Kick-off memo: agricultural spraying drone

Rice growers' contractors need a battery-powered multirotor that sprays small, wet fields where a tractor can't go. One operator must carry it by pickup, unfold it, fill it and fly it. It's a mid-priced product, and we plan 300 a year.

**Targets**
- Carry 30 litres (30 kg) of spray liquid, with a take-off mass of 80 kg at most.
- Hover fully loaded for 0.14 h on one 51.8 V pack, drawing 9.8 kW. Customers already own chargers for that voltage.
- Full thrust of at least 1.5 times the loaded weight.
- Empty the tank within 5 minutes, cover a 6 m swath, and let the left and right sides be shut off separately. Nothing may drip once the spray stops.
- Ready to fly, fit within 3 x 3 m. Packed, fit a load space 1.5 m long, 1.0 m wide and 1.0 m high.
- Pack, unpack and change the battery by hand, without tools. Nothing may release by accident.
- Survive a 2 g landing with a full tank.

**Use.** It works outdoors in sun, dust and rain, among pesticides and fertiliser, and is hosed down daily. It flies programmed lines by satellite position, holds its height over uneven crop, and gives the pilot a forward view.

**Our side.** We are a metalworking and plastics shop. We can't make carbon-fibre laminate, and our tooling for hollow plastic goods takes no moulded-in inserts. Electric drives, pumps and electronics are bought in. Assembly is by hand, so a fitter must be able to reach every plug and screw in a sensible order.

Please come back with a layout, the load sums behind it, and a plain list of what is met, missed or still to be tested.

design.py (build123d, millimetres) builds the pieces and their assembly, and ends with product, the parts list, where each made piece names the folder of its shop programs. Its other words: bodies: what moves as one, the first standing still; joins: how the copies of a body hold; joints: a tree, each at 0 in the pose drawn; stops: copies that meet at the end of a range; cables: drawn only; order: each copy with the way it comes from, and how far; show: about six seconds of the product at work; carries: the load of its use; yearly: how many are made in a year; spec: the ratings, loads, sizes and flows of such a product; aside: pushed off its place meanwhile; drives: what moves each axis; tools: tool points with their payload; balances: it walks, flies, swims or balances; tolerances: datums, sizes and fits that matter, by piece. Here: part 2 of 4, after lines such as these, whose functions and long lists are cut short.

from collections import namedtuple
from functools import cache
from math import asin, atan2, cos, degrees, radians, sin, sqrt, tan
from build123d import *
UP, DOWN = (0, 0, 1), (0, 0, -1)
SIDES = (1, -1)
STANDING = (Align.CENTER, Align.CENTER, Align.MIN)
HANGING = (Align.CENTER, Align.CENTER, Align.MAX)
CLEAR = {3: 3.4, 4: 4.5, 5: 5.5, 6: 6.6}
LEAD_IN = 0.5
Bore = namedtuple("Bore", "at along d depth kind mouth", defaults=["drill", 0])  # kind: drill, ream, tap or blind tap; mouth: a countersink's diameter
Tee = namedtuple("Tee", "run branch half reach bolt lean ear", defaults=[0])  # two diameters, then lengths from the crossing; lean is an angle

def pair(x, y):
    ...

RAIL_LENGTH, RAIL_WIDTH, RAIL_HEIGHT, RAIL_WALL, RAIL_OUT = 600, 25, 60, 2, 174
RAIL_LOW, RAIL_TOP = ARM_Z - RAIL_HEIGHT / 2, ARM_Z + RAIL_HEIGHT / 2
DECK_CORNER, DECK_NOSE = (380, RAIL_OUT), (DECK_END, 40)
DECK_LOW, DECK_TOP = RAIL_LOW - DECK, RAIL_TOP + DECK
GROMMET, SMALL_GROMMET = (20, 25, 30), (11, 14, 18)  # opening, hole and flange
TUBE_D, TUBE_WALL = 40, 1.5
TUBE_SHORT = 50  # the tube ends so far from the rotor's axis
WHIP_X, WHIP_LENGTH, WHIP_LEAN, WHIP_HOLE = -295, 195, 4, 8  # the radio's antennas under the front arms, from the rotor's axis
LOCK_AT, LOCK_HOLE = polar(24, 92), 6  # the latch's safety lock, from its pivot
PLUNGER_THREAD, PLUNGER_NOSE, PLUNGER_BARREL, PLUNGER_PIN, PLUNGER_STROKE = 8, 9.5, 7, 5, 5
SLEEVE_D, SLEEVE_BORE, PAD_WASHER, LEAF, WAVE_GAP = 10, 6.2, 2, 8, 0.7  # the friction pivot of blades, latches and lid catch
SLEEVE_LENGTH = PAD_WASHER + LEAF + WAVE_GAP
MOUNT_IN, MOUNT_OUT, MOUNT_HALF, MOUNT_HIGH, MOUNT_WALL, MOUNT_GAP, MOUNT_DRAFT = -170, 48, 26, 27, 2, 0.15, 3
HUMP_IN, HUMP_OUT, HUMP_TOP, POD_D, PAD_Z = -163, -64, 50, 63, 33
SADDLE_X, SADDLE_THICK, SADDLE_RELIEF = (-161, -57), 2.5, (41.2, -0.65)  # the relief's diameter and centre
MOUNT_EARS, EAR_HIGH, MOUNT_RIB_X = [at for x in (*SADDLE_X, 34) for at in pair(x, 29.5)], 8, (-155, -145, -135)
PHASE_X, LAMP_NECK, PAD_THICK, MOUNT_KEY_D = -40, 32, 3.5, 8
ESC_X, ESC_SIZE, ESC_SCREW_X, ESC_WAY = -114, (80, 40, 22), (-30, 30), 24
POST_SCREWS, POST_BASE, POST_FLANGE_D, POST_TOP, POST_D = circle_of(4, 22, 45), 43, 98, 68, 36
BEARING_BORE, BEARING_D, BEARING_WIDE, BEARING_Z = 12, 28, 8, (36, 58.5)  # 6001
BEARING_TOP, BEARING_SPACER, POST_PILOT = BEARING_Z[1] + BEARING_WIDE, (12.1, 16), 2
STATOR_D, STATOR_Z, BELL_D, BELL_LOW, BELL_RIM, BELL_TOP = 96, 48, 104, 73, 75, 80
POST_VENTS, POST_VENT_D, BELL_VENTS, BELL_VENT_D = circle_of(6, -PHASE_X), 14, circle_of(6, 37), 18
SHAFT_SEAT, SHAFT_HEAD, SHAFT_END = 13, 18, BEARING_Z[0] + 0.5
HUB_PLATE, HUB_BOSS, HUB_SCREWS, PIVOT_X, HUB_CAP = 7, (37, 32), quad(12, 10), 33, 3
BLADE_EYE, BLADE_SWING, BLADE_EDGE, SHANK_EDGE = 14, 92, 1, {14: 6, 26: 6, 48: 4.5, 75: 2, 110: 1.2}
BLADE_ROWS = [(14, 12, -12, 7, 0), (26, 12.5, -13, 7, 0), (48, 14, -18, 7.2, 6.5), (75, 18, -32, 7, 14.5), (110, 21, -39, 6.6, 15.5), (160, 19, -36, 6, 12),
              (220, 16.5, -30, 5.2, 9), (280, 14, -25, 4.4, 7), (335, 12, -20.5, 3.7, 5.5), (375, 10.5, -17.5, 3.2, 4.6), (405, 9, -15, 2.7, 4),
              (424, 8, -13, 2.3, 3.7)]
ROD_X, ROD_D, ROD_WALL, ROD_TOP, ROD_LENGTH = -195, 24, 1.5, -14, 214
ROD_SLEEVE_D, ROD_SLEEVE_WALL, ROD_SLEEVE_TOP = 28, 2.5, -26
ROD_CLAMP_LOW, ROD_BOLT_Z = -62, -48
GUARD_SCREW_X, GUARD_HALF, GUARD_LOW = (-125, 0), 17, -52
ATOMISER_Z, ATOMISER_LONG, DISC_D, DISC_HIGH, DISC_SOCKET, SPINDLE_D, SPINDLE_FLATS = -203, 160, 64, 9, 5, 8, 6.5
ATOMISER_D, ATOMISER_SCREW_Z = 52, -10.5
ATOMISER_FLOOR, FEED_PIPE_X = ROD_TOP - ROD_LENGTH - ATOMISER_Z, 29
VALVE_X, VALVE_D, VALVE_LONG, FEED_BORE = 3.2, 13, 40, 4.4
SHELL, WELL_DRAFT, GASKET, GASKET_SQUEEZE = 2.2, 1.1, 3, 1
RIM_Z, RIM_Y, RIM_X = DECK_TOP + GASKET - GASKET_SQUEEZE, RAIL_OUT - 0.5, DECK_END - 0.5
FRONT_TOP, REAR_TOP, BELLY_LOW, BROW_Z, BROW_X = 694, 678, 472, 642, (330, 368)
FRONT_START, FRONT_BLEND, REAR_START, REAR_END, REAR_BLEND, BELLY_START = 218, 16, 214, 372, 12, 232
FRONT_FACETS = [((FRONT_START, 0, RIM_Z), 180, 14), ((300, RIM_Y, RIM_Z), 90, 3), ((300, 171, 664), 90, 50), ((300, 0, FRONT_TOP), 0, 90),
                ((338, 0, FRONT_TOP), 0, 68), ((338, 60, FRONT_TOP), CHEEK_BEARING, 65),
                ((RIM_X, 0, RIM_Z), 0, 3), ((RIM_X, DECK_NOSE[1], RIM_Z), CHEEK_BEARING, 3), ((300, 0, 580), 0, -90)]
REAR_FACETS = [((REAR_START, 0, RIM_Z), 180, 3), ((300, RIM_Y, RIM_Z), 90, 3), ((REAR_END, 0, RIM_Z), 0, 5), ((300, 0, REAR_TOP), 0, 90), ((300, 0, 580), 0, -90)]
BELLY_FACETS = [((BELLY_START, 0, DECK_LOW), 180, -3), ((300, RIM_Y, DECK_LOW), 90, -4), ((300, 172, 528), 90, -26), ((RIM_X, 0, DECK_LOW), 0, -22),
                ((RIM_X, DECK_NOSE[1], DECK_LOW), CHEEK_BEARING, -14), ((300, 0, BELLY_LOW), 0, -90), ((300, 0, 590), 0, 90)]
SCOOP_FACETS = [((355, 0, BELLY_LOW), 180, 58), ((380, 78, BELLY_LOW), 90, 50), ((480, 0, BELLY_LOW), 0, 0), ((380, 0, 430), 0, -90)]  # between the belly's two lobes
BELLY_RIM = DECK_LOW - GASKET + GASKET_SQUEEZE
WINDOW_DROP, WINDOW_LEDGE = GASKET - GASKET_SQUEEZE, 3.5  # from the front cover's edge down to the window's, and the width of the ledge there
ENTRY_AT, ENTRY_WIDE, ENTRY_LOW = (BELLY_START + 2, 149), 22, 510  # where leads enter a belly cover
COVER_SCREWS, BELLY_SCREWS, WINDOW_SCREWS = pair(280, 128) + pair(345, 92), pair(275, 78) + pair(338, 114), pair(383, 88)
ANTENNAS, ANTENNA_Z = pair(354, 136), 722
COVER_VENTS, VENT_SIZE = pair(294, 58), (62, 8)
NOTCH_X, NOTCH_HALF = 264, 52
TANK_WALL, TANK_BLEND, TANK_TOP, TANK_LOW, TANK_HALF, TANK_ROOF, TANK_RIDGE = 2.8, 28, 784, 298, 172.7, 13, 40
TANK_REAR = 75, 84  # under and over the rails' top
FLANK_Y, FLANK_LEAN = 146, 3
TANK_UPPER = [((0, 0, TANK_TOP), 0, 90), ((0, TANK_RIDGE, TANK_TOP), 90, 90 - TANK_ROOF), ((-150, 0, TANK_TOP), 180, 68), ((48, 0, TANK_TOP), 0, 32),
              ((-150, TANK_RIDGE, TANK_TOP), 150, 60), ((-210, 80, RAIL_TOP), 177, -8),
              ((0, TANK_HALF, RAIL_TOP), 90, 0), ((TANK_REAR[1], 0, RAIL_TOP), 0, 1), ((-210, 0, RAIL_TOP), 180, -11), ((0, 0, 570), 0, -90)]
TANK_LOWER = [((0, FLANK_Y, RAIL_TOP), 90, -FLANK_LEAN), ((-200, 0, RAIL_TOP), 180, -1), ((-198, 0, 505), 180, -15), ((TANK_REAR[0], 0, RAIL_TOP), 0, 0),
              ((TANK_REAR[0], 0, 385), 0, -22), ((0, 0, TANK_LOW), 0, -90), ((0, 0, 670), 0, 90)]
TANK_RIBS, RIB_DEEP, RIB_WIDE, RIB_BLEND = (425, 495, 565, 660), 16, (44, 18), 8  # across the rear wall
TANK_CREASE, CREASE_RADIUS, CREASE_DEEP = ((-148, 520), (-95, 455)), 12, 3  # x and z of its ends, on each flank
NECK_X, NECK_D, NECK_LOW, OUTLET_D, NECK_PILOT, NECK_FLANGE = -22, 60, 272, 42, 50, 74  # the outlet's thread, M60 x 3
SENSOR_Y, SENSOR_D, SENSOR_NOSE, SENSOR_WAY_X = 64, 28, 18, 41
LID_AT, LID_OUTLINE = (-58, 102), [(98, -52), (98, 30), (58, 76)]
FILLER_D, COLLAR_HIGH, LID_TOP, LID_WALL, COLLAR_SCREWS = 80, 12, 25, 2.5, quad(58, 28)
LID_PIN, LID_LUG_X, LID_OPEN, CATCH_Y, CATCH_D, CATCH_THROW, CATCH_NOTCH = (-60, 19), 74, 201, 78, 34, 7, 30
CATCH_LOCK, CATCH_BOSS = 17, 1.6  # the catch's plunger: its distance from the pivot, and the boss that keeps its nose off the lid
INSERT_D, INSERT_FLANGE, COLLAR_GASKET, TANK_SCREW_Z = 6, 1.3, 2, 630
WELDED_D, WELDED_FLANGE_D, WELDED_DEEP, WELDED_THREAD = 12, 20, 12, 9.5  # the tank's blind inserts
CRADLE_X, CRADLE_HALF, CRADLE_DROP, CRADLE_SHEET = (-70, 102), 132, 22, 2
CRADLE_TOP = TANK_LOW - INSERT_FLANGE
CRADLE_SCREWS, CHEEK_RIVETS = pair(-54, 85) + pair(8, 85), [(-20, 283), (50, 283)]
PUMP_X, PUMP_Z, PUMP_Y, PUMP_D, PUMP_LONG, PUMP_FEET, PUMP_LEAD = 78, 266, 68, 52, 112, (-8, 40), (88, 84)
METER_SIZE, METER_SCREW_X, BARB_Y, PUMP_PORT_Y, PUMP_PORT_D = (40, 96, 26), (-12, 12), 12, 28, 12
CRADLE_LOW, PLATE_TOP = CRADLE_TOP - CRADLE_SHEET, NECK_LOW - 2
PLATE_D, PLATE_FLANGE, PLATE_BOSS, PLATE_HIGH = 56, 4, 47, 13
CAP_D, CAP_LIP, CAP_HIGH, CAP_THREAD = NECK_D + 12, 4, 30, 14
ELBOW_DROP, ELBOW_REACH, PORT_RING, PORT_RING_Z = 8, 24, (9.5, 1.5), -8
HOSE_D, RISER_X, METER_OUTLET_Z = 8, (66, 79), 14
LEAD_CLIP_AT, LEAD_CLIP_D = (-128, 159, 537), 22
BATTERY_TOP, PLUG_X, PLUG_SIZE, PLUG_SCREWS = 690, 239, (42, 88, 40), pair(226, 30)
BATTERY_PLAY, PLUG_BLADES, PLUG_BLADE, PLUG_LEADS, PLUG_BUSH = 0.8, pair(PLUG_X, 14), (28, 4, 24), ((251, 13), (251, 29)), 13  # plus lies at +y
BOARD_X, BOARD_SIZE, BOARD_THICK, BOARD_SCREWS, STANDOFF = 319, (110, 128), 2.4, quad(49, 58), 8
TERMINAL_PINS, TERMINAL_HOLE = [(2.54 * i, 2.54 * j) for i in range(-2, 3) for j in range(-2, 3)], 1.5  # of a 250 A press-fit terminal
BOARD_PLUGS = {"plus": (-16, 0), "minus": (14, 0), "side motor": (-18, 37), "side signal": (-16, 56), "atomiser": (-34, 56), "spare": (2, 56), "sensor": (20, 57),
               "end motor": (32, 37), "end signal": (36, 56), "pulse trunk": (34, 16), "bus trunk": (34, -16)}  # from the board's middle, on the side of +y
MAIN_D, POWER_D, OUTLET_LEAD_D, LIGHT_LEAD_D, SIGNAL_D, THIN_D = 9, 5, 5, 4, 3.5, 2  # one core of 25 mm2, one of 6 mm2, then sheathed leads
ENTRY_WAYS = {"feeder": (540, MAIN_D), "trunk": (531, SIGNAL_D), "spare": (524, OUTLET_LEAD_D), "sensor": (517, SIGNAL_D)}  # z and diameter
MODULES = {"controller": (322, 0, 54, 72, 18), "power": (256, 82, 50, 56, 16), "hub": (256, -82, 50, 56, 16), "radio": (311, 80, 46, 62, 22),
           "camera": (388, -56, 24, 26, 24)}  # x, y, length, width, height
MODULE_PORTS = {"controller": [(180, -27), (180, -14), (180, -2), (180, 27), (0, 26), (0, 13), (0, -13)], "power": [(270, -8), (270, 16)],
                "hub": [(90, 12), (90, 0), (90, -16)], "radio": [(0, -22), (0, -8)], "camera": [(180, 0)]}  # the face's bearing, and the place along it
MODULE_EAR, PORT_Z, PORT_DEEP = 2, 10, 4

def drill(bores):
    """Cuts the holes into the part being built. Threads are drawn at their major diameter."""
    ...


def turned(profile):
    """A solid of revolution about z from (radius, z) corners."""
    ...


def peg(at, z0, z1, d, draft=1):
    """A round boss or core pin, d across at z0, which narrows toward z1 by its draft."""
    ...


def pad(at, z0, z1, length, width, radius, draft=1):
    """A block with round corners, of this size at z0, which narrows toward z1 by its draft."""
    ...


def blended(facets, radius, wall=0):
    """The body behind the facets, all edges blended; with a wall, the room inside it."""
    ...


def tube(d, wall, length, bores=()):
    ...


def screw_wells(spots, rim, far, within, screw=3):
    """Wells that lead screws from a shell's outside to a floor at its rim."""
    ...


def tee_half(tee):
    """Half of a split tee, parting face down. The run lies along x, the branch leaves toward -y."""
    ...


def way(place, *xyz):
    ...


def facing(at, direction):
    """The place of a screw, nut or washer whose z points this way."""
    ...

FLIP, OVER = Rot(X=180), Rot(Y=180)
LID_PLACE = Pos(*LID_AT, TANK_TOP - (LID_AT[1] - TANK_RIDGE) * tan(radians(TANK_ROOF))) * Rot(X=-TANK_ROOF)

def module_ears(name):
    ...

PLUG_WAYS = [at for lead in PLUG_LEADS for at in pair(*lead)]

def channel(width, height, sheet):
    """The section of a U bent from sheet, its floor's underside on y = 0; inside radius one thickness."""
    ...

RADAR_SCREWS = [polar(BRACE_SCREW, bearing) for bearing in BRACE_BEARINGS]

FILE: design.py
# ---------------------------------------------------------------- motor mounts, motors and propellers

@cache
def mount_body(upper, wall=0):
    """Half of a motor mount, parting face down."""
    barrel = [((MOUNT_IN, 0, 0), 180, MOUNT_DRAFT), ((MOUNT_OUT, 0, 0), 0, MOUNT_DRAFT), ((0, MOUNT_HALF, 0), 90, MOUNT_DRAFT),
              ((0, 19, 20), 90, 45), ((0, 0, MOUNT_HIGH), 0, 90), ((0, 0, -15), 0, -90)]
    hump = [((HUMP_IN, 0, 0), 180, MOUNT_DRAFT), ((HUMP_OUT, 0, 0), 0, MOUNT_DRAFT), ((0, MOUNT_HALF - 0.6, 0), 90, MOUNT_DRAFT),
            ((0, 0, HUMP_TOP), 0, 90), ((0, 0, -12), 0, -90)]
    pod = peg((0, 0), -5, (PAD_Z if upper else MOUNT_HIGH - 4) - wall, POD_D + 0.5 - 2 * wall, MOUNT_DRAFT)
    with BuildPart() as part:
        add(blended(barrel, 5, wall))
        add(pod.fillet((3 if upper else 9) - wall, [pod.edges().sort_by(Axis.Z)[-1]]).rotate(Axis.Z, 10))
        if upper:
            add(blended(hump, 5, wall))
    return part.part


MOUNT_BORES = [*(Bore((-TUBE_SHORT, 0, z), (-1, 0, 0), d, 180) for d, z in ((TUBE_D, 0), SADDLE_RELIEF)), Bore((MOUNT_OUT - 7, 0, 0), (1, 0, 0), LAMP_NECK, 60)]


def ear_cores(upper):
    return [peg(at, 0, EAR_HIGH, 3 if upper else 5.1, 2) for at in MOUNT_EARS]


def mount_half(upper):
    """The shell with its ears, and a saddle behind each clamping pair. The screws draw the halves together until the ears bear on each other;
    the saddles then nip the tube by 0.3, and their relieved sides let it spring oval. Drawn before that nip"""
    with BuildPart() as part:
        add(mount_body(upper))
        add([pad(at, 0, EAR_HIGH, 15, 11, 2, 2) for at in MOUNT_EARS])
        add(mount_body(upper, MOUNT_WALL), mode=Mode.SUBTRACT)
        for x in SADDLE_X:
            add(pad((x, 0), 0, HUMP_TOP, SADDLE_THICK, 80, 0.5, -1.5) & mount_body(upper, MOUNT_WALL / 2))
        split(bisect_by=Plane.XY.offset(MOUNT_GAP))
        drill(MOUNT_BORES)
        add(ear_cores(upper), mode=Mode.SUBTRACT)
    return part.part


UPPER_MOUNT_HOLES = [*(Bore((*at, MOUNT_GAP), UP, 4, EAR_HIGH, "tap") for at in MOUNT_EARS), *(Bore((*at, PAD_Z), DOWN, CLEAR[4], PAD_THICK + 1) for at in POST_SCREWS),
                     Bore((0, 0, PAD_Z + POST_PILOT), DOWN, 20, PAD_THICK + 3), Bore((PHASE_X, 0, MOUNT_HIGH), DOWN, SMALL_GROMMET[1], 3),
                     *(Bore((ESC_X + x, 0, HUMP_TOP), DOWN, CLEAR[3], 3) for x in ESC_SCREW_X)]
GUARD_BOSSES = list(zip(GUARD_SCREW_X, (TUBE_D / 2 - 2, TUBE_D / 2)))  # the inner one keys into the tube
LOWER_MOUNT_HOLES = [Bore((x, 0, MOUNT_HIGH), DOWN, 4, MOUNT_HIGH - z, "tap") for x, z in GUARD_BOSSES]


def make_upper_mount(drilled=True):
    with BuildPart() as part:
        add(mount_half(True))
        add(peg((0, 0), PAD_Z - PAD_THICK, PAD_Z, POD_D) & mount_body(True, MOUNT_WALL / 2))
        add(peg((0, 0), PAD_Z, PAD_Z + POST_PILOT, BEARING_D - 0.3, 5))
        add([pad((ESC_X, y), HUMP_TOP, HUMP_TOP + 3, 78 if y else 48, 2.4, 0.8, 5) for y in (-14, -7, 0, 7, 14)])
        if drilled:
            drill(UPPER_MOUNT_HOLES)
    return part.part


def make_lower_mount(drilled=True):
    with BuildPart() as part:
        add(mount_half(False))
        add([peg((x, 0), MOUNT_HIGH - 1, z, MOUNT_KEY_D + 0.4, 2) for x, z in GUARD_BOSSES])
        add([pad((x, 0), MOUNT_HIGH, MOUNT_HIGH + 6, 2.6, 18, 0.6, 5) for x in MOUNT_RIB_X])
        if drilled:
            drill(LOWER_MOUNT_HOLES)
    return part.part


POST_HOLES = [*(Bore((*at, PAD_Z), UP, 4, 8, "blind tap") for at in POST_SCREWS), *(Bore((*at, POST_BASE), DOWN, POST_VENT_D, 3) for at in POST_VENTS)]
POST_UPPER = [(POST_D / 2 - 0.53, POST_TOP), (POST_D / 2 - 0.03, POST_TOP - LEAD_IN), (POST_D / 2 - 0.03, STATOR_Z), (22, STATOR_Z), (28, POST_BASE), (POST_FLANGE_D / 2, POST_BASE)]
POST_LOWER = [(28, PAD_Z), (28, POST_BASE - 2.5), (POST_FLANGE_D / 2, POST_BASE - 2.5)]
POST_SEATS = [(BEARING_D / 2 + LEAD_IN, PAD_Z), (BEARING_D / 2 + 0.005, PAD_Z + LEAD_IN), (BEARING_D / 2 + 0.005, BEARING_Z[1] - 2), (BEARING_D / 2 - 0.01, BEARING_Z[1] - 1),
              (BEARING_D / 2 - 0.01, BEARING_TOP), (12, BEARING_TOP)]


def make_stator_post():
    """The upper bearing is pressed against the lip and takes the thrust; the lower one slides, and a wave spring preloads both."""
    with BuildPart() as part:
        add(turned([*POST_UPPER, *reversed(POST_LOWER), *POST_SEATS, (POST_SEATS[-1][0], POST_TOP)]))
        drill(POST_HOLES)
    return part.part


BELL_HOLES = [*(Bore((*at, BELL_TOP), DOWN, 4, BELL_TOP - BELL_LOW, "tap") for at in HUB_SCREWS), *(Bore((*at, BELL_LOW), UP, BELL_VENT_D, 7) for at in BELL_VENTS)]
BELL_UNDER = [(8.4, BEARING_TOP), (8.4, BELL_LOW), (BELL_D / 2 - 2.53, BELL_LOW), (BELL_D / 2 - 2.03, BELL_LOW + LEAD_IN), (BELL_D / 2 - 2.03, BELL_RIM), (BELL_D / 2, BELL_RIM)]
BELL_OVER = [(24, BELL_TOP), (BELL_D / 2, BELL_RIM + 2.5)]


def make_motor_bell():
    seat = SHAFT_SEAT / 2
    with BuildPart() as part:
        add(turned([(seat, BEARING_TOP), *BELL_UNDER, *reversed(BELL_OVER), (seat + LEAD_IN, BELL_TOP), (seat, BELL_TOP - LEAD_IN)]))
        drill(BELL_HOLES)
    return part.part


SHAFT_PROFILE = [(BEARING_BORE / 2 - LEAD_IN, SHAFT_END), (BEARING_BORE / 2 - 0.005, SHAFT_END + LEAD_IN), (BEARING_BORE / 2 - 0.005, BEARING_TOP + 0.5), (SHAFT_SEAT / 2 + 0.02, BEARING_TOP + 2),
                 (SHAFT_SEAT / 2 + 0.02, BELL_TOP), (SHAFT_HEAD / 2 - 0.05, BELL_TOP), (SHAFT_HEAD / 2 - 0.05, BELL_TOP + 2.5)]
SHAFT_THREAD = Bore((0, 0, SHAFT_END), UP, 5, 11, "blind tap")


def make_motor_shaft():
    """Its head takes the thrust from the bell and centres the hub. It is pushed through the bearings by hand,
    and its end screw clamps both inner rings and their spacer against the bell"""
    with BuildPart() as part:
        add(turned([(0, SHAFT_END), *SHAFT_PROFILE, (0, SHAFT_PROFILE[-1][1])]))
        drill([SHAFT_THREAD])
    return part.part


SPACER_LENGTH = BEARING_Z[1] - BEARING_Z[0] - BEARING_WIDE


def make_bearing_spacer():
    return ring(*BEARING_SPACER, SPACER_LENGTH)


def hub_outline():
    with BuildSketch() as outline:
        half = [(PIVOT_X + 12, -10), (PIVOT_X + 12, 10), (HUB_BOSS[0] / 2 + 2, HUB_BOSS[1] / 2), (-HUB_BOSS[0] / 2 - 2, HUB_BOSS[1] / 2)]
        Polygon(*half, *[(-x, -y) for x, y in half], align=None)
        fillet(outline.vertices(), 9)
    return outline.sketch


PIVOTS = [(PIVOT_X, 0), (-PIVOT_X, 0)]


def make_propeller_hub():
    with BuildPart() as part:
        extrude(hub_outline(), HUB_PLATE)
        with BuildSketch():
            RectangleRounded(*HUB_BOSS, 3)
        extrude(amount=HUB_PLATE + SLEEVE_LENGTH)
        drill([Bore((0, 0, 0), UP, SHAFT_HEAD, 20), *(Bore((*at, 0), UP, CLEAR[4], 20) for at in HUB_SCREWS), *(Bore((*at, 0), UP, 6, HUB_PLATE, "tap") for at in PIVOTS)])
    return part.part


def make_hub_plate():
    with BuildPart() as part:
        extrude(hub_outline(), HUB_CAP)
        drill([Bore((0, 0, 0), UP, 14, HUB_CAP), *(Bore((*at, 0), UP, CLEAR[4], HUB_CAP) for at in HUB_SCREWS), *(Bore((*at, 0), UP, 6.4, HUB_CAP) for at in PIVOTS)])
    return part.part


def camber_point(row, y, hand, lift=0):
    """A point of the blade's mean surface, or lift above it; hand is 1 for a blade that turns anticlockwise."""
    x, lead, trail, _, pitch = row
    camber = (0.2 if pitch else 0) * (lead - y) * (y - trail) / (lead - trail)
    return Vector(x, hand * y, y * tan(radians(pitch)) + camber + lift)


def aerofoil(row, hand):
    x, lead, trail, thick, _ = row
    edge = SHANK_EDGE.get(x, BLADE_EDGE)
    stations = [0, 0.08, 0.2, 0.35, 0.55, 0.78, 1]
    fullness = [0, 0.55, 0.9, 1, 0.86, 0.5, 0]
    skins = [[camber_point(row, lead + (trail - lead) * s, hand, side * (edge + (thick - edge) * f) / 2) for s, f in zip(stations, fullness)] for side in SIDES]
    return Wire([Edge.make_spline(skins[0], parameters=stations), Edge.make_line(skins[0][-1], skins[1][-1]),
                 Edge.make_spline(skins[1], parameters=stations), Edge.make_line(skins[1][0], skins[0][0])])


def blade(hand):
    """A bought blade of carbon-filled nylon, solid from the eye outward."""
    with BuildPart() as part:
        with BuildSketch(), Locations((5, 0)):
            RectangleRounded(2 * BLADE_EYE + 10, 2 * BLADE_EYE, BLADE_EYE - 1)
        extrude(amount=LEAF / 2, both=True)
        add(Solid.make_loft([aerofoil(row, hand) for row in BLADE_ROWS]))
        Hole(SLEEVE_D / 2 + 0.1)
    return part.part


def make_ccw_blade():
    return blade(1)


def make_cw_blade():
    return blade(-1)


# ---------------------------------------------------------------- spray gear

ROD_TEE = Tee(TUBE_D, ROD_SLEEVE_D, 18, -ROD_CLAMP_LOW, -ROD_BOLT_Z, 0, ear=28)


def make_rod_clamp():
    return tee_half(ROD_TEE)


ROD_SLEEVE_LENGTH = ROD_SLEEVE_TOP - ROD_CLAMP_LOW + 2


def rod_hole(d, top):
    return [Bore((0, d / 2, top - ROD_BOLT_Z), (0, -1, 0), CLEAR[4], d)]


def make_rod_sleeve():
    """Damps the atomiser's shaking"""
    return tube(ROD_SLEEVE_D, ROD_SLEEVE_WALL, ROD_SLEEVE_LENGTH, rod_hole(ROD_SLEEVE_D, ROD_SLEEVE_TOP))


ROD_HOLES = [*rod_hole(ROD_D, ROD_TOP), Bore((0, ROD_D / 2, ROD_TOP - ATOMISER_Z - ATOMISER_SCREW_Z), (0, -1, 0), 4.2, ROD_D)]


def make_drop_rod():
    return tube(ROD_D, ROD_WALL, ROD_LENGTH, ROD_HOLES)


@cache
def guard_body(wall=0):
    return blended([((MOUNT_IN - 5, 0, -MOUNT_HIGH), 180, -3), ((MOUNT_OUT - 2, 0, -MOUNT_HIGH), 0, -8), ((0, GUARD_HALF, -MOUNT_HIGH), 90, -3),
                    ((0, 0, GUARD_LOW), 0, -90), ((0, 0, 0), 0, 90)], 11, wall)


def make_mount_guard():
    """The keel under the motor mount of a spray arm."""
    with BuildPart() as part:
        add(guard_body())
        add(guard_body(SHELL), mode=Mode.SUBTRACT)
        split(bisect_by=Plane.XY.offset(-MOUNT_HIGH), keep=Keep.BOTTOM)
        screw_wells([(x, 0) for x in GUARD_SCREW_X], -MOUNT_HIGH, GUARD_LOW - 2, guard_body(SHELL / 2), 4)
    return part.part


DISC_PROFILE = [(8, DISC_HIGH), (8, 5), (DISC_D / 2, 5), (DISC_D / 2, 0)]
DISC_RING, DISC_GROOVES, DISC_GROOVE_WIDE, DISC_GROOVE_Z = (12, 20), 18, 2, 3.5


def disc_socket():
    """Takes the two flats of the spindle"""
    with BuildSketch() as socket:
        RectangleRounded(SPINDLE_D, SPINDLE_FLATS, 1.2)
    return socket.sketch


def make_atomiser_disc():
    """Liquid falls into the ring groove and is thrown out along the radial ones."""
    with BuildPart() as part:
        add(turned([(0, 0), (0, DISC_HIGH), *DISC_PROFILE]))
        with BuildSketch(Plane.XY.offset(DISC_GROOVE_Z)):
            with PolarLocations(DISC_D / 2 - 6, DISC_GROOVES):
                Rectangle(16, DISC_GROOVE_WIDE)
            Circle(DISC_RING[1])
            Circle(DISC_RING[0], mode=Mode.SUBTRACT)
        extrude(amount=3, mode=Mode.SUBTRACT)
        extrude(Pos(0, 0, DISC_HIGH) * disc_socket(), -DISC_SOCKET, mode=Mode.SUBTRACT)
        drill([Bore((0, 0, 0), UP, CLEAR[4], DISC_HIGH)])
    return part.part


# ---------------------------------------------------------------- covers

@cache
def front_body(wall=0):
    with BuildPart() as part:
        add(blended(FRONT_FACETS, FRONT_BLEND, wall))
        for at in ANTENNAS:
            post = peg(at, 650, ANTENNA_Z - wall, 52 - 2 * wall, 5)
            add(post.fillet(4 - wall, [post.edges().sort_by(Axis.Z)[-1]]))
    return part.part


def under_brow(lift=0):
    """All that lies under the front cover's rim, which steps up at the nose."""
    with BuildPart() as part:
        with BuildSketch(Plane.XZ):
            Polygon((100, 500), (520, 500), (520, BROW_Z + lift), (BROW_X[1], BROW_Z + lift), (BROW_X[0], RIM_Z + lift), (100, RIM_Z + lift), align=None)
        extrude(amount=300, both=True)
    return part.part


def make_front_cover():
    with BuildPart() as part:
        add(front_body())
        add(front_body(SHELL), mode=Mode.SUBTRACT)
        add(under_brow(), mode=Mode.SUBTRACT)
        screw_wells(COVER_SCREWS, DECK_TOP, FRONT_TOP + 2, front_body(SHELL / 2))
        with BuildSketch(Plane.XY.offset(FRONT_TOP - 5)):
            with Locations(*COVER_VENTS):
                SlotOverall(*VENT_SIZE)
        extrude(amount=6, mode=Mode.SUBTRACT)
        drill([Bore((*at, ANTENNA_Z), DOWN, 12.4, 4) for at in ANTENNAS])
    return part.part


def make_nose_window():
    """The dark band under the front cover's brow, which the camera looks through. A ledge along its top edge carries the seam's gasket."""
    top = BROW_Z - WINDOW_DROP
    with BuildPart() as part:
        add(front_body())
        add(blended(FRONT_FACETS, FRONT_BLEND, SHELL) & under_brow(-WINDOW_DROP - SHELL), mode=Mode.SUBTRACT)
        add(blended(FRONT_FACETS, FRONT_BLEND, WINDOW_LEDGE), mode=Mode.SUBTRACT)
        add(under_brow(-WINDOW_DROP), mode=Mode.INTERSECT)
        split(bisect_by=Plane.XY.offset(RIM_Z))
        split(bisect_by=Plane.YZ.offset(BROW_X[0] + 4.5))
        for x, y in WINDOW_SCREWS:
            add(pad((x + 12, y), top - SHELL, top, 42, 18, 6) & front_body(SHELL / 2))
        screw_wells(WINDOW_SCREWS, DECK_TOP, top, front_body())
    return part.part


@cache
def rear_body(wall=0):
    with BuildPart() as part:
        add(blended(REAR_FACETS, REAR_BLEND, wall))
        add(pad((NOTCH_X - 50, 0), 570, 690, 100 + 2 * wall, 2 * (NOTCH_HALF + wall), 8 + wall, -1.5), mode=Mode.SUBTRACT)
    return part.part


def make_rear_cover():
    with BuildPart() as part:
        add(rear_body())
        add(rear_body(SHELL), mode=Mode.SUBTRACT)
        split(bisect_by=Plane.XY.offset(RIM_Z))
        screw_wells(COVER_SCREWS, DECK_TOP, REAR_TOP + 2, rear_body(SHELL / 2))
        for at in pair(312, 70):
            add(pad(at, REAR_TOP - SHELL, REAR_TOP - SHELL - 0.7, 65, 13, 4, 30))
            add(pad(at, REAR_TOP, REAR_TOP - 0.7, 62, 10, 3, 30), mode=Mode.SUBTRACT)
    return part.part


def rim_gasket(half, radius):
    with BuildPart() as part:
        with BuildSketch() as rim:
            Polygon(*half, *[(x, -y) for x, y in reversed(half)], align=None)
            fillet([v for v in rim.vertices() if abs(v.Y) > 100], radius)
            offset(amount=-5, kind=Kind.INTERSECTION, mode=Mode.SUBTRACT)
        extrude(amount=GASKET)
    return part.part


def make_front_gasket():
    return rim_gasket([(RIM_X, DECK_NOSE[1]), (DECK_CORNER[0] - 0.5, RIM_Y), (FRONT_START, RIM_Y)], FRONT_BLEND)


def make_window_gasket():
    """A strip on the window's ledge, drawn as it lies there; both ends meet the front gasket."""
    with BuildPart() as part:
        add(front_body())
        add(blended(FRONT_FACETS, FRONT_BLEND, WINDOW_LEDGE), mode=Mode.SUBTRACT)
        add(under_brow(GASKET_SQUEEZE), mode=Mode.INTERSECT)
        add(under_brow(-WINDOW_DROP), mode=Mode.SUBTRACT)
        split(bisect_by=Plane.YZ.offset(BROW_X[0] + 0.5))
        split(bisect_by=Plane.XY.offset(DECK_TOP + GASKET))
    return part.part


def make_rear_gasket():
    """Its inner corners are cut at a slant, to lie under the cover's rounded ones."""
    return rim_gasket([(REAR_END, RIM_Y), (REAR_START, RIM_Y), (REAR_START, NOTCH_HALF + 1), (NOTCH_X - 5, NOTCH_HALF + 1), (NOTCH_X + 1, NOTCH_HALF - 5)], REAR_BLEND)


def make_belly_gasket():
    return rim_gasket([(RIM_X, DECK_NOSE[1]), (DECK_CORNER[0] - 0.5, RIM_Y), (BELLY_START - 0.5, RIM_Y)], 14)


@cache
def belly_body(wall=0):
    return blended(BELLY_FACETS, 14, wall) - blended(SCOOP_FACETS, 14, -wall)


def belly_notches():
    return [pad(at, DECK_LOW, ENTRY_LOW, 24, ENTRY_WIDE, 2, 5) for at in pair(*ENTRY_AT)]


def make_belly_cover():
    """Seals in a distribution board. Its two notches close on rubber cable entries, so it comes off with every lead in place."""
    with BuildPart() as part:
        add(belly_body())
        add(belly_body(SHELL), mode=Mode.SUBTRACT)
        split(bisect_by=Plane.XY.offset(BELLY_RIM), keep=Keep.BOTTOM)
        screw_wells(BELLY_SCREWS, DECK_LOW, BELLY_LOW - 2, belly_body(SHELL / 2))
        add(belly_notches(), mode=Mode.SUBTRACT)
        drill([Bore((BOARD_X, 0, BELLY_LOW), UP, 5, SHELL)])  # the vent, behind a membrane
    return part.part


# ---------------------------------------------------------------- tank

def tank_rib(wall):
    """The section of a groove that keeps the rear wall from bulging toward the battery."""
    mouth, floor = (wide / 2 for wide in RIB_WIDE)
    with BuildSketch() as section:
        Polygon(*pair(-RIB_DEEP, floor), *pair(RIB_DEEP, floor - 2 * mouth), align=None)
        fillet(section.vertices().group_by(Axis.X)[0], RIB_BLEND)
        if wall:
            offset(amount=wall)
    return section.sketch


def tank_crease(side, wall):
    """The slanted bead in a flank."""
    a, b = (Vector(x, side * (FLANK_Y - (RAIL_TOP - z) * tan(radians(FLANK_LEAN)) + CREASE_RADIUS - CREASE_DEEP), z) for x, z in TANK_CREASE)
    with BuildPart() as bead:
        with BuildSketch(Plane((a + b) / 2, b - a, (b - a).cross(Vector(0, side, 0)))):
            SlotCenterToCenter((b - a).length, 2 * (CREASE_RADIUS + wall))
            split(bisect_by=Plane.ZX)
        revolve(axis=Axis(a, b - a))
    return bead.part


@cache
def tank_body(wall=0):
    shoulder = RAIL_TOP + wall

    def level(shape, z):
        return shape.faces().filter_by(Plane.XY).filter_by_position(Axis.Z, z - 0.01, z + 0.01)[0]

    with BuildPart() as part:
        add(blended(TANK_UPPER, TANK_BLEND, wall))
        split(bisect_by=Plane.XY.offset(shoulder))
        fillet(level(part, shoulder).edges(), 6 - wall)
        add(blended(TANK_LOWER, TANK_BLEND, wall))
        fillet(level(part, shoulder).inner_wires()[0].edges(), 2 + wall)
        for z in TANK_RIBS:
            extrude(Plane.XZ * Pos(TANK_REAR[z > RAIL_TOP], z) * tank_rib(wall), RAIL_OUT, both=True, mode=Mode.SUBTRACT)
        add([tank_crease(side, wall) for side in SIDES], mode=Mode.SUBTRACT)
    return part.part


TANK_INSERTS = [*(LID_PLACE * Pos(*at) for at in COLLAR_SCREWS), *(Pos(*at, TANK_LOW) * FLIP for at in CRADLE_SCREWS),
                *(facing((0, side * TANK_HALF, TANK_SCREW_Z), (0, side, 0)) for side in SIDES)]
TANK_HOLES = [Bore(place.position, way(place, *DOWN), d, TANK_WALL + 1)
              for place, d in ((Pos(NECK_X, 0, TANK_LOW) * FLIP, NECK_PILOT), (LID_PLACE, FILLER_D), *((at, WELDED_D) for at in TANK_INSERTS))]


def tank_shell():
    with BuildPart() as part:
        add(tank_body())
        add(tank_body(TANK_WALL), mode=Mode.SUBTRACT)
    return part.part


def make_tank():
    """Neck and blind inserts are of the tank's own polyethylene and are spin-welded in, so no screw or crimp has to seal."""
    with BuildPart() as part:
        add(tank_shell())
        drill(TANK_HOLES)
    return part.part


NECK_THREAD, NECK_RELIEF = [(NECK_D / 2 - 2, NECK_LOW), (NECK_D / 2, NECK_LOW + 2), (NECK_D / 2, TANK_LOW - 9)], [(28, TANK_LOW - 9), (28, TANK_LOW - 3)]
NECK_HEAD = [(NECK_FLANGE / 2, TANK_LOW - 3), (NECK_FLANGE / 2, TANK_LOW), (NECK_PILOT / 2 - 0.2, TANK_LOW), (NECK_PILOT / 2 - 0.2, TANK_LOW + 2.5)]


def make_tank_neck():
    """Spin-welded under the tank's floor; its turned end is the outlet's sealing face."""
    return turned([(OUTLET_D / 2, NECK_LOW), *NECK_THREAD, *NECK_RELIEF, *NECK_HEAD, (OUTLET_D / 2, NECK_HEAD[-1][1])])


def lid_body(z0, z1, wall=0):
    """The six-sided block of lid and collar: full size at z0, drafted toward z1."""
    with BuildSketch() as outline:
        Polygon(*LID_OUTLINE, *[(-x, y) for x, y in reversed(LID_OUTLINE)], align=None)
        fillet(outline.vertices(), 16)
    with BuildPart() as part:
        for z in (z0, z1):
            with BuildSketch(Plane.XY.offset(z)):
                add(outline.sketch)
                offset(amount=-0.1 - wall - abs(z - z0) * tan(radians(3)))
        loft(ruled=True)
    return part.part


CATCH_Z = LID_TOP - PAD_WASHER
LID_RIM, SEAL, SEAL_SQUEEZE, VENT_D = COLLAR_HIGH + 2, 3, 1, 6
SEAL_Z = LID_TOP - LID_WALL - SEAL
COLLAR_HOLES = [Bore((side * (LID_LUG_X + 8), *LID_PIN), (-side, 0, 0), 2.9, 7) for side in SIDES]
LID_HOLES = [Bore((side * (LID_LUG_X + 3), *LID_PIN), (-side, 0, 0), 3.2, 6) for side in SIDES]


def make_filler_collar(drilled=True):
    with BuildPart() as part:
        add(lid_body(0, COLLAR_HIGH))
        add(lid_body(COLLAR_HIGH, LID_WALL, LID_WALL + 0.3), mode=Mode.SUBTRACT)
        add(peg((0, 0), 0, SEAL_Z + SEAL_SQUEEZE, FILLER_D + 6))  # the lip squeezes the seal
        add(peg((0, 0), 0, LID_TOP, FILLER_D, -1), mode=Mode.SUBTRACT)
        add(peg((0, CATCH_Y), 0, CATCH_Z, 14))
        add(peg((0, CATCH_Y), CATCH_Z, 0, 7, 0.5), mode=Mode.SUBTRACT)
        for side in SIDES:
            add(pad((side * (LID_LUG_X + 4.2), LID_PIN[0]), 0, LID_PIN[1] + 4.5, 4.4, 9, 1))
            add(pad((side * (LID_LUG_X + 4.2), LID_PIN[0] + 5), 0, COLLAR_HIGH - 1, 3, 10, 0.5))
        drill(COLLAR_HOLES * drilled + [Bore((*at, 0), UP, 5, LID_WALL) for at in COLLAR_SCREWS])
    return part.part


def make_collar_gasket():
    with BuildPart() as part:
        with BuildSketch():
            RectangleRounded(144, FILLER_D + 12, 12)
            Circle(FILLER_D / 2, mode=Mode.SUBTRACT)
            with Locations(*COLLAR_SCREWS):
                Circle(6.5, mode=Mode.SUBTRACT)
        extrude(amount=COLLAR_GASKET)
    return part.part


def lid_shell(wall=0):
    with BuildPart() as part:
        add(lid_body(COLLAR_HIGH - 2, LID_TOP - wall, wall))
        fillet(part.edges().group_by(Axis.Z)[-1], 3.5 - wall)
        add(peg((0, CATCH_Y), 0, 30, CATCH_NOTCH + 2 * wall, -2), mode=Mode.SUBTRACT)
    return part.part


def make_tank_lid(drilled=True):
    with BuildPart() as part:
        add(lid_shell())
        add([pad((side * LID_LUG_X, LID_PIN[0] + 3.5), LID_RIM, LID_PIN[1] + 4.5, 3.6, 16, 1) for side in SIDES])
        add(lid_shell(LID_WALL), mode=Mode.SUBTRACT)
        split(bisect_by=Plane.XY.offset(LID_RIM))
        add(peg((0, 0), LID_TOP - 1, SEAL_Z - 2, FILLER_D + 14, 2))
        add(peg((0, 0), SEAL_Z - 2, SEAL_Z + 3, FILLER_D + 10), mode=Mode.SUBTRACT)
        add([pad((0, y), LID_TOP, LID_TOP - 0.8, length, 30, 8, 30) for y, length in ((-22, 150), (22, 136))], mode=Mode.SUBTRACT)
        drill([Bore((0, 0, LID_TOP), DOWN, VENT_D, LID_WALL), Bore((0, CATCH_Y - CATCH_LOCK, LID_TOP), DOWN, LOCK_HOLE, PLUNGER_STROKE + 1)]
              + LID_HOLES * drilled)  # the vent, the hole for the catch's plunger, and the pins' holes
    return part.part


def make_lid_seal():
    return tube(FILLER_D + 11.5, 9, SEAL)


CATCH_PROFILE = [(CATCH_D / 2 - 4, 0), (CATCH_D / 2, 2.5), (CATCH_D / 2, LEAF)]
CATCH_EYE = Bore((0, CATCH_THROW, 0), UP, SLEEVE_D + 0.2, LEAF)
CATCH_THREAD = Bore((0, CATCH_THROW - CATCH_LOCK, 0), UP, PLUNGER_THREAD, LEAF + CATCH_BOSS, "tap")


def make_lid_catch():
    """An eccentric turn button: half a turn brings its bevel over the lid and draws the lid down on its seal. Its plunger then drops into the lid."""
    with BuildPart() as part:
        add(turned([(0, 0), *CATCH_PROFILE, (0, LEAF)]))
        add(peg(CATCH_THREAD.at[:2], LEAF / 2, LEAF + CATCH_BOSS, 12))
        drill([CATCH_EYE, CATCH_THREAD])
    return part.part


CAP_CORE, CAP_RELIEF = PLATE_D + 0.8, CAP_LIP + PLATE_FLANGE  # the thread's core runs on, and centres the plate
CAP_INSIDE = [(NECK_D / 2 + 1, CAP_HIGH), (NECK_D / 2, CAP_HIGH - 1), (NECK_D / 2, CAP_RELIEF), (CAP_CORE / 2, CAP_RELIEF), (CAP_CORE / 2, CAP_LIP),
              (PLATE_BOSS / 2 + 0.5, CAP_LIP), (PLATE_BOSS / 2 + 0.5, 0)]
PLATE_PROFILE = [(PLATE_BOSS / 2 - 1, 0), (PLATE_BOSS / 2, 1), (PLATE_BOSS / 2, PLATE_HIGH - PLATE_FLANGE), (PLATE_D / 2, PLATE_HIGH - PLATE_FLANGE), (PLATE_D / 2, PLATE_HIGH)]
PLATE_HOLES = [Bore((0, side * BARB_Y, 0), UP, 12, PLATE_HIGH, "tap") for side in SIDES]


def make_outlet_cap():
    """A knurled union nut, turned by hand. Nothing but the strainer's rubber flange stops it, and the hoses stay still"""
    return turned([(CAP_D / 2, 0), (CAP_D / 2, CAP_HIGH), *CAP_INSIDE])


def make_outlet_plate():
    """Carries both suction elbows, and squeezes the strainer's flange against the tank's neck"""
    with BuildPart() as part:
        add(turned([(0, 0), *PLATE_PROFILE, (0, PLATE_HIGH)]))
        drill(PLATE_HOLES)
    return part.part


PUMP_SCREWS = [(PUMP_X, side * (PUMP_Y + y)) for side in SIDES for y in PUMP_FEET]
METER_SCREWS = [(PUMP_X + x, 0) for x in METER_SCREW_X]
CRADLE_CUTS = [*((at, 5) for at in CRADLE_SCREWS), *((at, CLEAR[4]) for at in PUMP_SCREWS + METER_SCREWS),
               *((at, PUMP_PORT_D + 2) for at in pair(PUMP_X, PUMP_PORT_Y) + pair(*PUMP_LEAD)),
               ((NECK_X, 0), NECK_FLANGE + 4), ((NECK_X, SENSOR_Y), SENSOR_NOSE), ((SENSOR_WAY_X, SENSOR_Y), 16)]


def make_pump_cradle():
    with BuildPart() as part:
        extrude(Plane((CRADLE_X[0], 0, CRADLE_TOP), (0, -1, 0), (1, 0, 0)) * channel(2 * CRADLE_HALF, CRADLE_DROP, CRADLE_SHEET), CRADLE_X[1] - CRADLE_X[0])
        drill([Bore((*at, CRADLE_TOP), DOWN, d, CRADLE_SHEET) for at, d in CRADLE_CUTS])
        drill([Bore((x, CRADLE_HALF, z), (0, -1, 0), 4.2, 2 * CRADLE_HALF) for x, z in CHEEK_RIVETS])
    return part.part

def make_pump_shield():
    """The teardrop plate beside each pump. Drawn flat: y is the drone's z."""
    with BuildPart() as part:
        with BuildSketch() as outline:
            Polygon((-88, 297), (-10, 243), (62, 220), (84, 285), (50, 336), (-5, 299), align=None)
            tip, *corners = outline.vertices().sort_by(Axis.X)
            fillet(corners, 30)
            fillet(outline.vertices().sort_by(Axis.X)[0], 5)
            with Locations(*CHEEK_RIVETS):
                Circle(2.1, mode=Mode.SUBTRACT)
        extrude(amount=CRADLE_SHEET)
    return part.part


def make_distribution_board():
    with BuildPart() as part:
        with BuildSketch():
            Rectangle(*BOARD_SIZE)
            with Locations(*BOARD_SCREWS):
                Circle(1.6, mode=Mode.SUBTRACT)
            with Locations(BOARD_PLUGS["plus"], BOARD_PLUGS["minus"]), Locations(*TERMINAL_PINS):
                Circle(TERMINAL_HOLE / 2, mode=Mode.SUBTRACT)
        extrude(amount=BOARD_THICK)
    return part.part


# ---------------------------------------------------------------- bought units

def make_stator():
    with BuildPart() as part:
        with BuildSketch(Plane.XY.offset(STATOR_Z)):
            Circle(STATOR_D / 2)
            Circle(POST_D / 2, mode=Mode.SUBTRACT)
            with PolarLocations(STATOR_D / 2, 36):
                Rectangle(4, 2, mode=Mode.SUBTRACT)
            with PolarLocations(27, 6):
                Circle(4.5, mode=Mode.SUBTRACT)
        extrude(amount=POST_TOP - STATOR_Z)
        add(turned([(33, STATOR_Z), (35, STATOR_Z - 3), (43, STATOR_Z - 3), (45, STATOR_Z), (45, POST_TOP), (43, POST_TOP + 3), (35, POST_TOP + 3), (33, POST_TOP)]))
    return part.part


def make_magnet_ring():
    outer, iron, gap = BELL_D / 2, BELL_D / 2 - 2, STATOR_D / 2 + 0.5
    return turned([(outer, POST_BASE + 1.5), (outer, BELL_RIM), (iron, BELL_RIM), (iron, POST_TOP), (gap, POST_TOP), (gap, STATOR_Z), (iron, STATOR_Z), (iron, POST_BASE + 1.5)])


def case(length, width, height, bores=()):
    """The plain case of an electronic unit, standing on z = 0."""
    with BuildPart() as part:
        with BuildSketch():
            RectangleRounded(length, width, 4)
        extrude(amount=height)
        chamfer(part.edges().group_by(Axis.Z)[-1], 2)
        if bores:
            drill(bores)
    return part.part


def module_ports(name):
    """Its keyed sockets; x points out of each."""
    length, width = MODULES[name][2:4]
    return [Rot(Z=bearing) * Pos((width if bearing % 180 else length) / 2, along, PORT_Z) for bearing, along in MODULE_PORTS[name]]


def module(name):
    """A unit on the front deck, with two screw ears and a socket for each lead."""
    ears = module_ears(name)
    with BuildPart() as part:
        add(case(*MODULES[name][2:]))
        with BuildSketch():
            SlotCenterPoint((0, 0), ears[0], 9)
            with Locations(*ears):
                Circle(CLEAR[3] / 2, mode=Mode.SUBTRACT)
        extrude(amount=MODULE_EAR)
        with Locations(*module_ports(name)):
            Box(2 * PORT_DEEP, 9, 4.6, mode=Mode.SUBTRACT)
            Box(2 * PORT_DEEP, 3, 3.5, align=HANGING, mode=Mode.SUBTRACT)
    return part.part


ESC_THREADS = [Bore((x, 0, ESC_SIZE[2]), DOWN, 3, 8) for x in ESC_SCREW_X]


def make_speed_controller():
    """Its leads are potted in, and leave by a boot that lines the hole in the arm's tube."""
    with BuildPart() as part:
        add(case(*ESC_SIZE, ESC_THREADS))
        add(FLIP * ring(ESC_WAY - 3.5, ESC_WAY - 1, 12))
    return part.part


def make_plunger_body():
    with BuildPart() as part:
        with BuildSketch():
            RegularPolygon(5, 6, major_radius=False)
        extrude(amount=PLUNGER_BARREL)
        Cylinder(PLUNGER_THREAD / 2, PLUNGER_NOSE, align=HANGING)
        Hole(PLUNGER_PIN / 2 + 0.03)
    return part.part


def make_plunger_pin():
    """Pin and knob; the spring inside the body pushes the pin out."""
    pin, tip, seat = PLUNGER_PIN / 2, -PLUNGER_NOSE - PLUNGER_STROKE, PLUNGER_BARREL
    return turned([(0, tip), (pin - LEAD_IN, tip), (pin, tip + LEAD_IN), (pin, seat), (4.5, seat), (4.5, seat + 3), (8, seat + 6), (8, seat + 8), (6.5, seat + 9), (0, seat + 9)])


def make_cable_entry():
    """A wedge a little wider than the belly cover's notch. Drawn with all its membranes pierced"""
    with BuildPart() as part:
        add(pad((0, 0), DECK_LOW - GASKET, ENTRY_LOW - 0.5, 14, ENTRY_WIDE + 0.5, 1, 5))
        drill([Bore((-10, 0, z), (1, 0, 0), d, 20) for z, d in ENTRY_WAYS.values()])
    return part.part


def make_lead_clip():
    """Holds feeder, trunk and hose under a rail. Drawn flat: y is the drone's z."""
    with BuildPart() as part:
        with BuildSketch():
            Circle(LEAD_CLIP_D / 2 + 1.5)
            Rectangle(18, RAIL_LOW - LEAD_CLIP_AT[2], align=(Align.CENTER, Align.MIN))
            Circle(LEAD_CLIP_D / 2, mode=Mode.SUBTRACT)
        extrude(amount=9, both=True)
    return part.part


def make_radio():
    height = MODULES["radio"][4]
    with BuildPart() as part:
        add(module("radio"))
        with BuildSketch(Plane.XY.offset(height)):
            Circle(17)
            with PolarLocations(0, 3):
                Rectangle(36, 2, mode=Mode.SUBTRACT)
            Circle(6, mode=Mode.SUBTRACT)
        extrude(amount=-4, mode=Mode.SUBTRACT)
    return part.part


def make_camera():
    length, _, height = MODULES["camera"][2:]
    with BuildPart() as part:
        add(module("camera"))
        with Locations((0, 0, height / 2 + 1)):
            Cylinder(7, length / 2 + 7, rotation=(0, 90, 0), align=STANDING)
    return part.part


def make_lamp():
    """Its neck is trapped between the mount's halves, in a bead of sealant."""
    neck = LAMP_NECK / 2 - MOUNT_GAP
    with BuildPart() as part:
        add(turned([(0, -7), (neck + 2.5, -7), (neck + 2.5, -3.1), (neck, -3.1), (neck, 0), (25, 0), (23, 14), (0, 14)]))
        fillet(part.edges().sort_by(Axis.Z)[-1], 11)
    return part.part


ATOMISER_THREADS = [Bore((0, side * ATOMISER_D / 2, ATOMISER_SCREW_Z), (0, -side, 0), 4, 14.5) for side in SIDES]
ATOMISER_INLET, SPOUT_X = Bore((VALVE_X, 0, ATOMISER_FLOOR), DOWN, 10, 9), sum(DISC_RING) / 2
FEED_WAY = [Vector(x, 0, z) for x, z in ((VALVE_X, ATOMISER_FLOOR), (VALVE_X, -39), (FEED_PIPE_X, -39), (FEED_PIPE_X, -143), (SPOUT_X, -143), (SPOUT_X, -ATOMISER_LONG - 4))]


def make_atomiser():
    """Motor and spindle housing. The liquid enters in the floor of the rod's socket, and runs down the feed pipe on their outboard side to the spout."""
    socket = ATOMISER_FLOOR
    with BuildPart() as part:
        add(turned([(0, socket), (ROD_D / 2 + 0.1, socket), (ROD_D / 2 + 0.1, 0), (21, 0), (ATOMISER_D / 2, -6), (ATOMISER_D / 2, -80), (19, -90), (19, -148),
                    (ATOMISER_D / 2, -154), (ATOMISER_D / 2, -ATOMISER_LONG), (SPINDLE_D / 2, -ATOMISER_LONG), (SPINDLE_D / 2, -60), (0, -60)]))
        with Locations((FEED_PIPE_X, 0, -2)):
            Cylinder(5.5, 148, align=HANGING)
        with Locations((14, 0, -143)):
            Cylinder(4.5, 28, rotation=(0, 90, 0), align=STANDING)
        with Locations((0, 0, -43)), PolarLocations(ATOMISER_D / 2, 6, 45, 324):
            Box(3, 4, 56, mode=Mode.SUBTRACT)
        with BuildSketch(Plane((SPOUT_X, 0, -ATOMISER_LONG))):
            Circle(3)
        extrude(amount=-4)  # the spout over the disc's ring groove
        drill([*ATOMISER_THREADS, ATOMISER_INLET])
        for k, (a, b) in enumerate(zip(FEED_WAY, FEED_WAY[1:])):
            along = (b - a).normalized()
            drill([Bore(a - along * 3, along, FEED_BORE + 0.6 * (k % 2), (b - a).length + 6)])
    return part.part


def make_drip_valve():
    """Screwed into the atomiser's inlet, inside the rod; the hose is pushed into it before the atomiser goes on. Its spring holds back
    seven times the full tank's head, so the spray stops with the pump. Drawn open, without poppet and spring"""
    bore, stem, hose = FEED_BORE / 2, ATOMISER_INLET.d / 2, HOSE_D / 2
    return turned([(bore, -8), (stem, -8), (stem, 0), (VALVE_D / 2, 0), (VALVE_D / 2, VALVE_LONG - 1), (VALVE_D / 2 - 1, VALVE_LONG), (hose, VALVE_LONG),
                   (hose, VALVE_LONG - 14), (bore, VALVE_LONG - 14)])


SPINDLE_END = -ATOMISER_LONG - 6


def make_atomiser_spindle():
    with BuildPart() as part:
        add(turned([(0, -60.1), (SPINDLE_D / 2 - 0.03, -60.1), (SPINDLE_D / 2 - 0.03, SPINDLE_END), (2, SPINDLE_END), (2, SPINDLE_END + 10), (0, SPINDLE_END + 10)]))
        with Locations(*[(0, side * (SPINDLE_FLATS / 2 + 0.95), SPINDLE_END) for side in SIDES]):
            Box(SPINDLE_D, 2, DISC_SOCKET + 0.5, align=STANDING, mode=Mode.SUBTRACT)
    return part.part


PUMP_TOP, PUMP_HEAD = CRADLE_LOW - PUMP_Z, PUMP_D + 2
PUMP_THREADS = [*(Bore((0, y, PUMP_TOP), DOWN, 4, 9) for y in PUMP_FEET), Bore((0, PUMP_PORT_Y - PUMP_Y, -PUMP_HEAD / 2), UP, 12, 10)]


def make_pump():
    """Diaphragm head inboard, motor outboard along +y, foot and outlet on top, threaded inlet below."""
    half = PUMP_LONG / 2
    with BuildPart() as part:
        Cylinder(PUMP_D / 2, PUMP_LONG, rotation=(90, 0, 0))
        fillet(part.edges().sort_by(Axis.Y)[-1], 4)
        with BuildSketch(Plane.XZ.offset(half)):
            RectangleRounded(PUMP_HEAD, PUMP_HEAD, 12)
        extrude(amount=-36)
        with Locations((0, 0, PUMP_TOP)):
            Box(26, PUMP_LONG - 12, 12, align=HANGING)
        drill([*PUMP_THREADS, Bore((0, half, 0), (0, -1, 0), 8, 90)])
        with Locations((0, PUMP_PORT_Y - PUMP_Y, PUMP_TOP)):
            CounterSinkHole(PUMP_PORT_D / 2, PUMP_PORT_D / 2 + LEAD_IN, 12, counter_sink_angle=40)
    return part.part


def make_pump_shaft():
    with BuildPart() as part:
        with Locations((0, PUMP_LONG / 2, 0)):
            Cylinder(3.97, 89.9, rotation=(90, 0, 0), align=STANDING)
            Box(10, 3, 1.5, mode=Mode.SUBTRACT)
    return part.part


METER_THREADS = [Bore((x, 0, 0), UP, 4, 9) for x in METER_SCREW_X]
PLUG_THREADS = [Bore((x - PLUG_X, y, 0), UP, 4, 9) for x, y in PLUG_SCREWS]
RADAR_THREADS = [Bore((*at, 0), DOWN, 4, 9) for at in RADAR_SCREWS]


def make_flow_meter():
    """Its two inlets plug through the cradle into the pumps' outlets, each with an O-ring; two push-in outlets stand at each end"""
    spigot, root, half = PUMP_PORT_D / 2 - 0.05, PUMP_PORT_D / 2 - 0.8 * PORT_RING[1], 0.7 * PORT_RING[1]
    groove = [(spigot, PORT_RING_Z + half), (root, PORT_RING_Z + half), (root, PORT_RING_Z - half), (spigot, PORT_RING_Z - half)]
    inlet = turned([(3.2, 0), (spigot, 0), *groove, (spigot, LEAD_IN - 12), (spigot - LEAD_IN, -12), (3.2, -12)])
    outlet = Pos(0, 0, -2) * ring(HOSE_D, HOSE_D + 4, 10)
    with BuildPart() as part:
        add(case(*METER_SIZE, METER_THREADS))
        add([Pos(*at) * inlet for at in pair(0, PUMP_PORT_Y)])
        add([facing((x - PUMP_X, side * METER_SIZE[1] / 2, METER_OUTLET_Z), (0, side, 0)) * outlet for x in RISER_X for side in SIDES])
        for side in SIDES:  # each channel's passage, drawn without its impeller
            port = (0, side * PUMP_PORT_Y)
            drill([Bore((*port, 0), UP, 6.4, METER_OUTLET_Z), Bore((*port, METER_OUTLET_Z - 4), UP, 22, 8),
                   *(Bore((x - PUMP_X, port[1], METER_OUTLET_Z), (0, side, 0), HOSE_D - 2, METER_SIZE[1] / 2) for x in RISER_X)])
    return part.part


def make_hose_elbow():
    with BuildPart() as part:
        with BuildSketch():
            RegularPolygon(9, 6)
        extrude(amount=-16)
        Cylinder(6, 8, align=STANDING)
        with Locations((0, 0, -ELBOW_DROP)):
            Cylinder(5, ELBOW_REACH, rotation=(0, 90, 0), align=STANDING)
        drill([Bore((0, 0, 8), DOWN, 8, 20), Bore((ELBOW_REACH, 0, -ELBOW_DROP), (-1, 0, 0), 7.5, ELBOW_REACH)])
    return part.part


def make_strainer():
    """A mesh basket on a rubber flange, which seals the outlet."""
    with BuildPart() as part:
        add(turned([(19.4, 0), (PLATE_D / 2, 0), (PLATE_D / 2, 2.5), (OUTLET_D / 2 - 0.2, 2.5), (17, 40), (0, 40), (0, 38.5), (15.6, 38.5)]))
        with Locations((0, 0, 20)), PolarLocations(17, 8):
            Box(8, 7, 28, mode=Mode.SUBTRACT)
    return part.part


def make_level_sensor():
    """Its nose reaches through the cradle and feels the liquid through the tank's floor."""
    nose, reach = SENSOR_NOSE / 2 - 0.2, TANK_LOW - CRADLE_LOW - 0.5
    return turned([(0, -9), (SENSOR_D / 2, -9), (SENSOR_D / 2, 0), (nose, 0), (nose, reach), (0, reach)])


def make_tank_insert():
    """Drawn in one with its stainless nut, which reaches the flange's face and takes the screw's clamp"""
    shank, flange = WELDED_D / 2 - 0.1, WELDED_FLANGE_D / 2
    return turned([(0, -WELDED_DEEP), (shank - LEAD_IN, -WELDED_DEEP), (shank, 0), (flange, 0), (flange, INSERT_FLANGE), (2, INSERT_FLANGE), (2, -WELDED_THREAD), (0, -WELDED_THREAD)])


def make_vent_valve():
    """Buttons into the lid; it lets air in and no liquid out."""
    neck = VENT_D / 2 + 0.15
    return turned([(2, 1), (5, 1), (5, 0), (neck, 0), (neck, -LID_WALL), (neck + 0.7, -LID_WALL), (2, -8), (0, -8), (0, -7.5), (1.5, -7.5)])


def make_radar():
    with BuildPart() as part:
        Cylinder(46, 96, align=HANGING)
        fillet(part.edges().sort_by(Axis.Z)[0], 10)
        chamfer(part.edges().sort_by(Axis.Z)[-1], 3)
        drill(RADAR_THREADS)
    return part.part


def make_antenna():
    with BuildPart() as part:
        add(turned([(0, -12), (6, -12), (6, 0), (16, 0), (15, 62), (0, 62)]))
        fillet(part.edges().sort_by(Axis.Z)[-1], 4)
    return part.part


def make_whip_antenna():
    """Its rubber foot buttons into the arm tube."""
    neck = WHIP_HOLE / 2 + 0.15
    with BuildPart() as part:
        add(turned([(0, -8), (7, -8), (7.5, 0), (neck, 0), (neck, 2), (neck + 0.7, 2), (neck - 1, 5), (0, 5)]))
        add(peg((0, 0), -4, -WHIP_LENGTH, 13, 0.8).rotate(Axis.Y, WHIP_LEAN))
        fillet(part.edges().sort_by(Axis.Z)[0], 3)
    return part.part


def make_battery_socket():
    """Its four potted leads pass the deck inside bushes of its own housing."""
    with BuildPart() as part:
        add(case(*PLUG_SIZE, PLUG_THREADS))
        add([Pos(x - PLUG_X, y) * FLIP * ring(MAIN_D, PLUG_BUSH, 8) for x, y in PLUG_WAYS])
        with Locations(*[(x - PLUG_X, y, PLUG_SIZE[2]) for x, y in PLUG_BLADES]):
            Box(PLUG_BLADE[0] + 3, PLUG_BLADE[1] + 0.1, PLUG_BLADE[2], align=HANGING, mode=Mode.SUBTRACT)
    return part.part
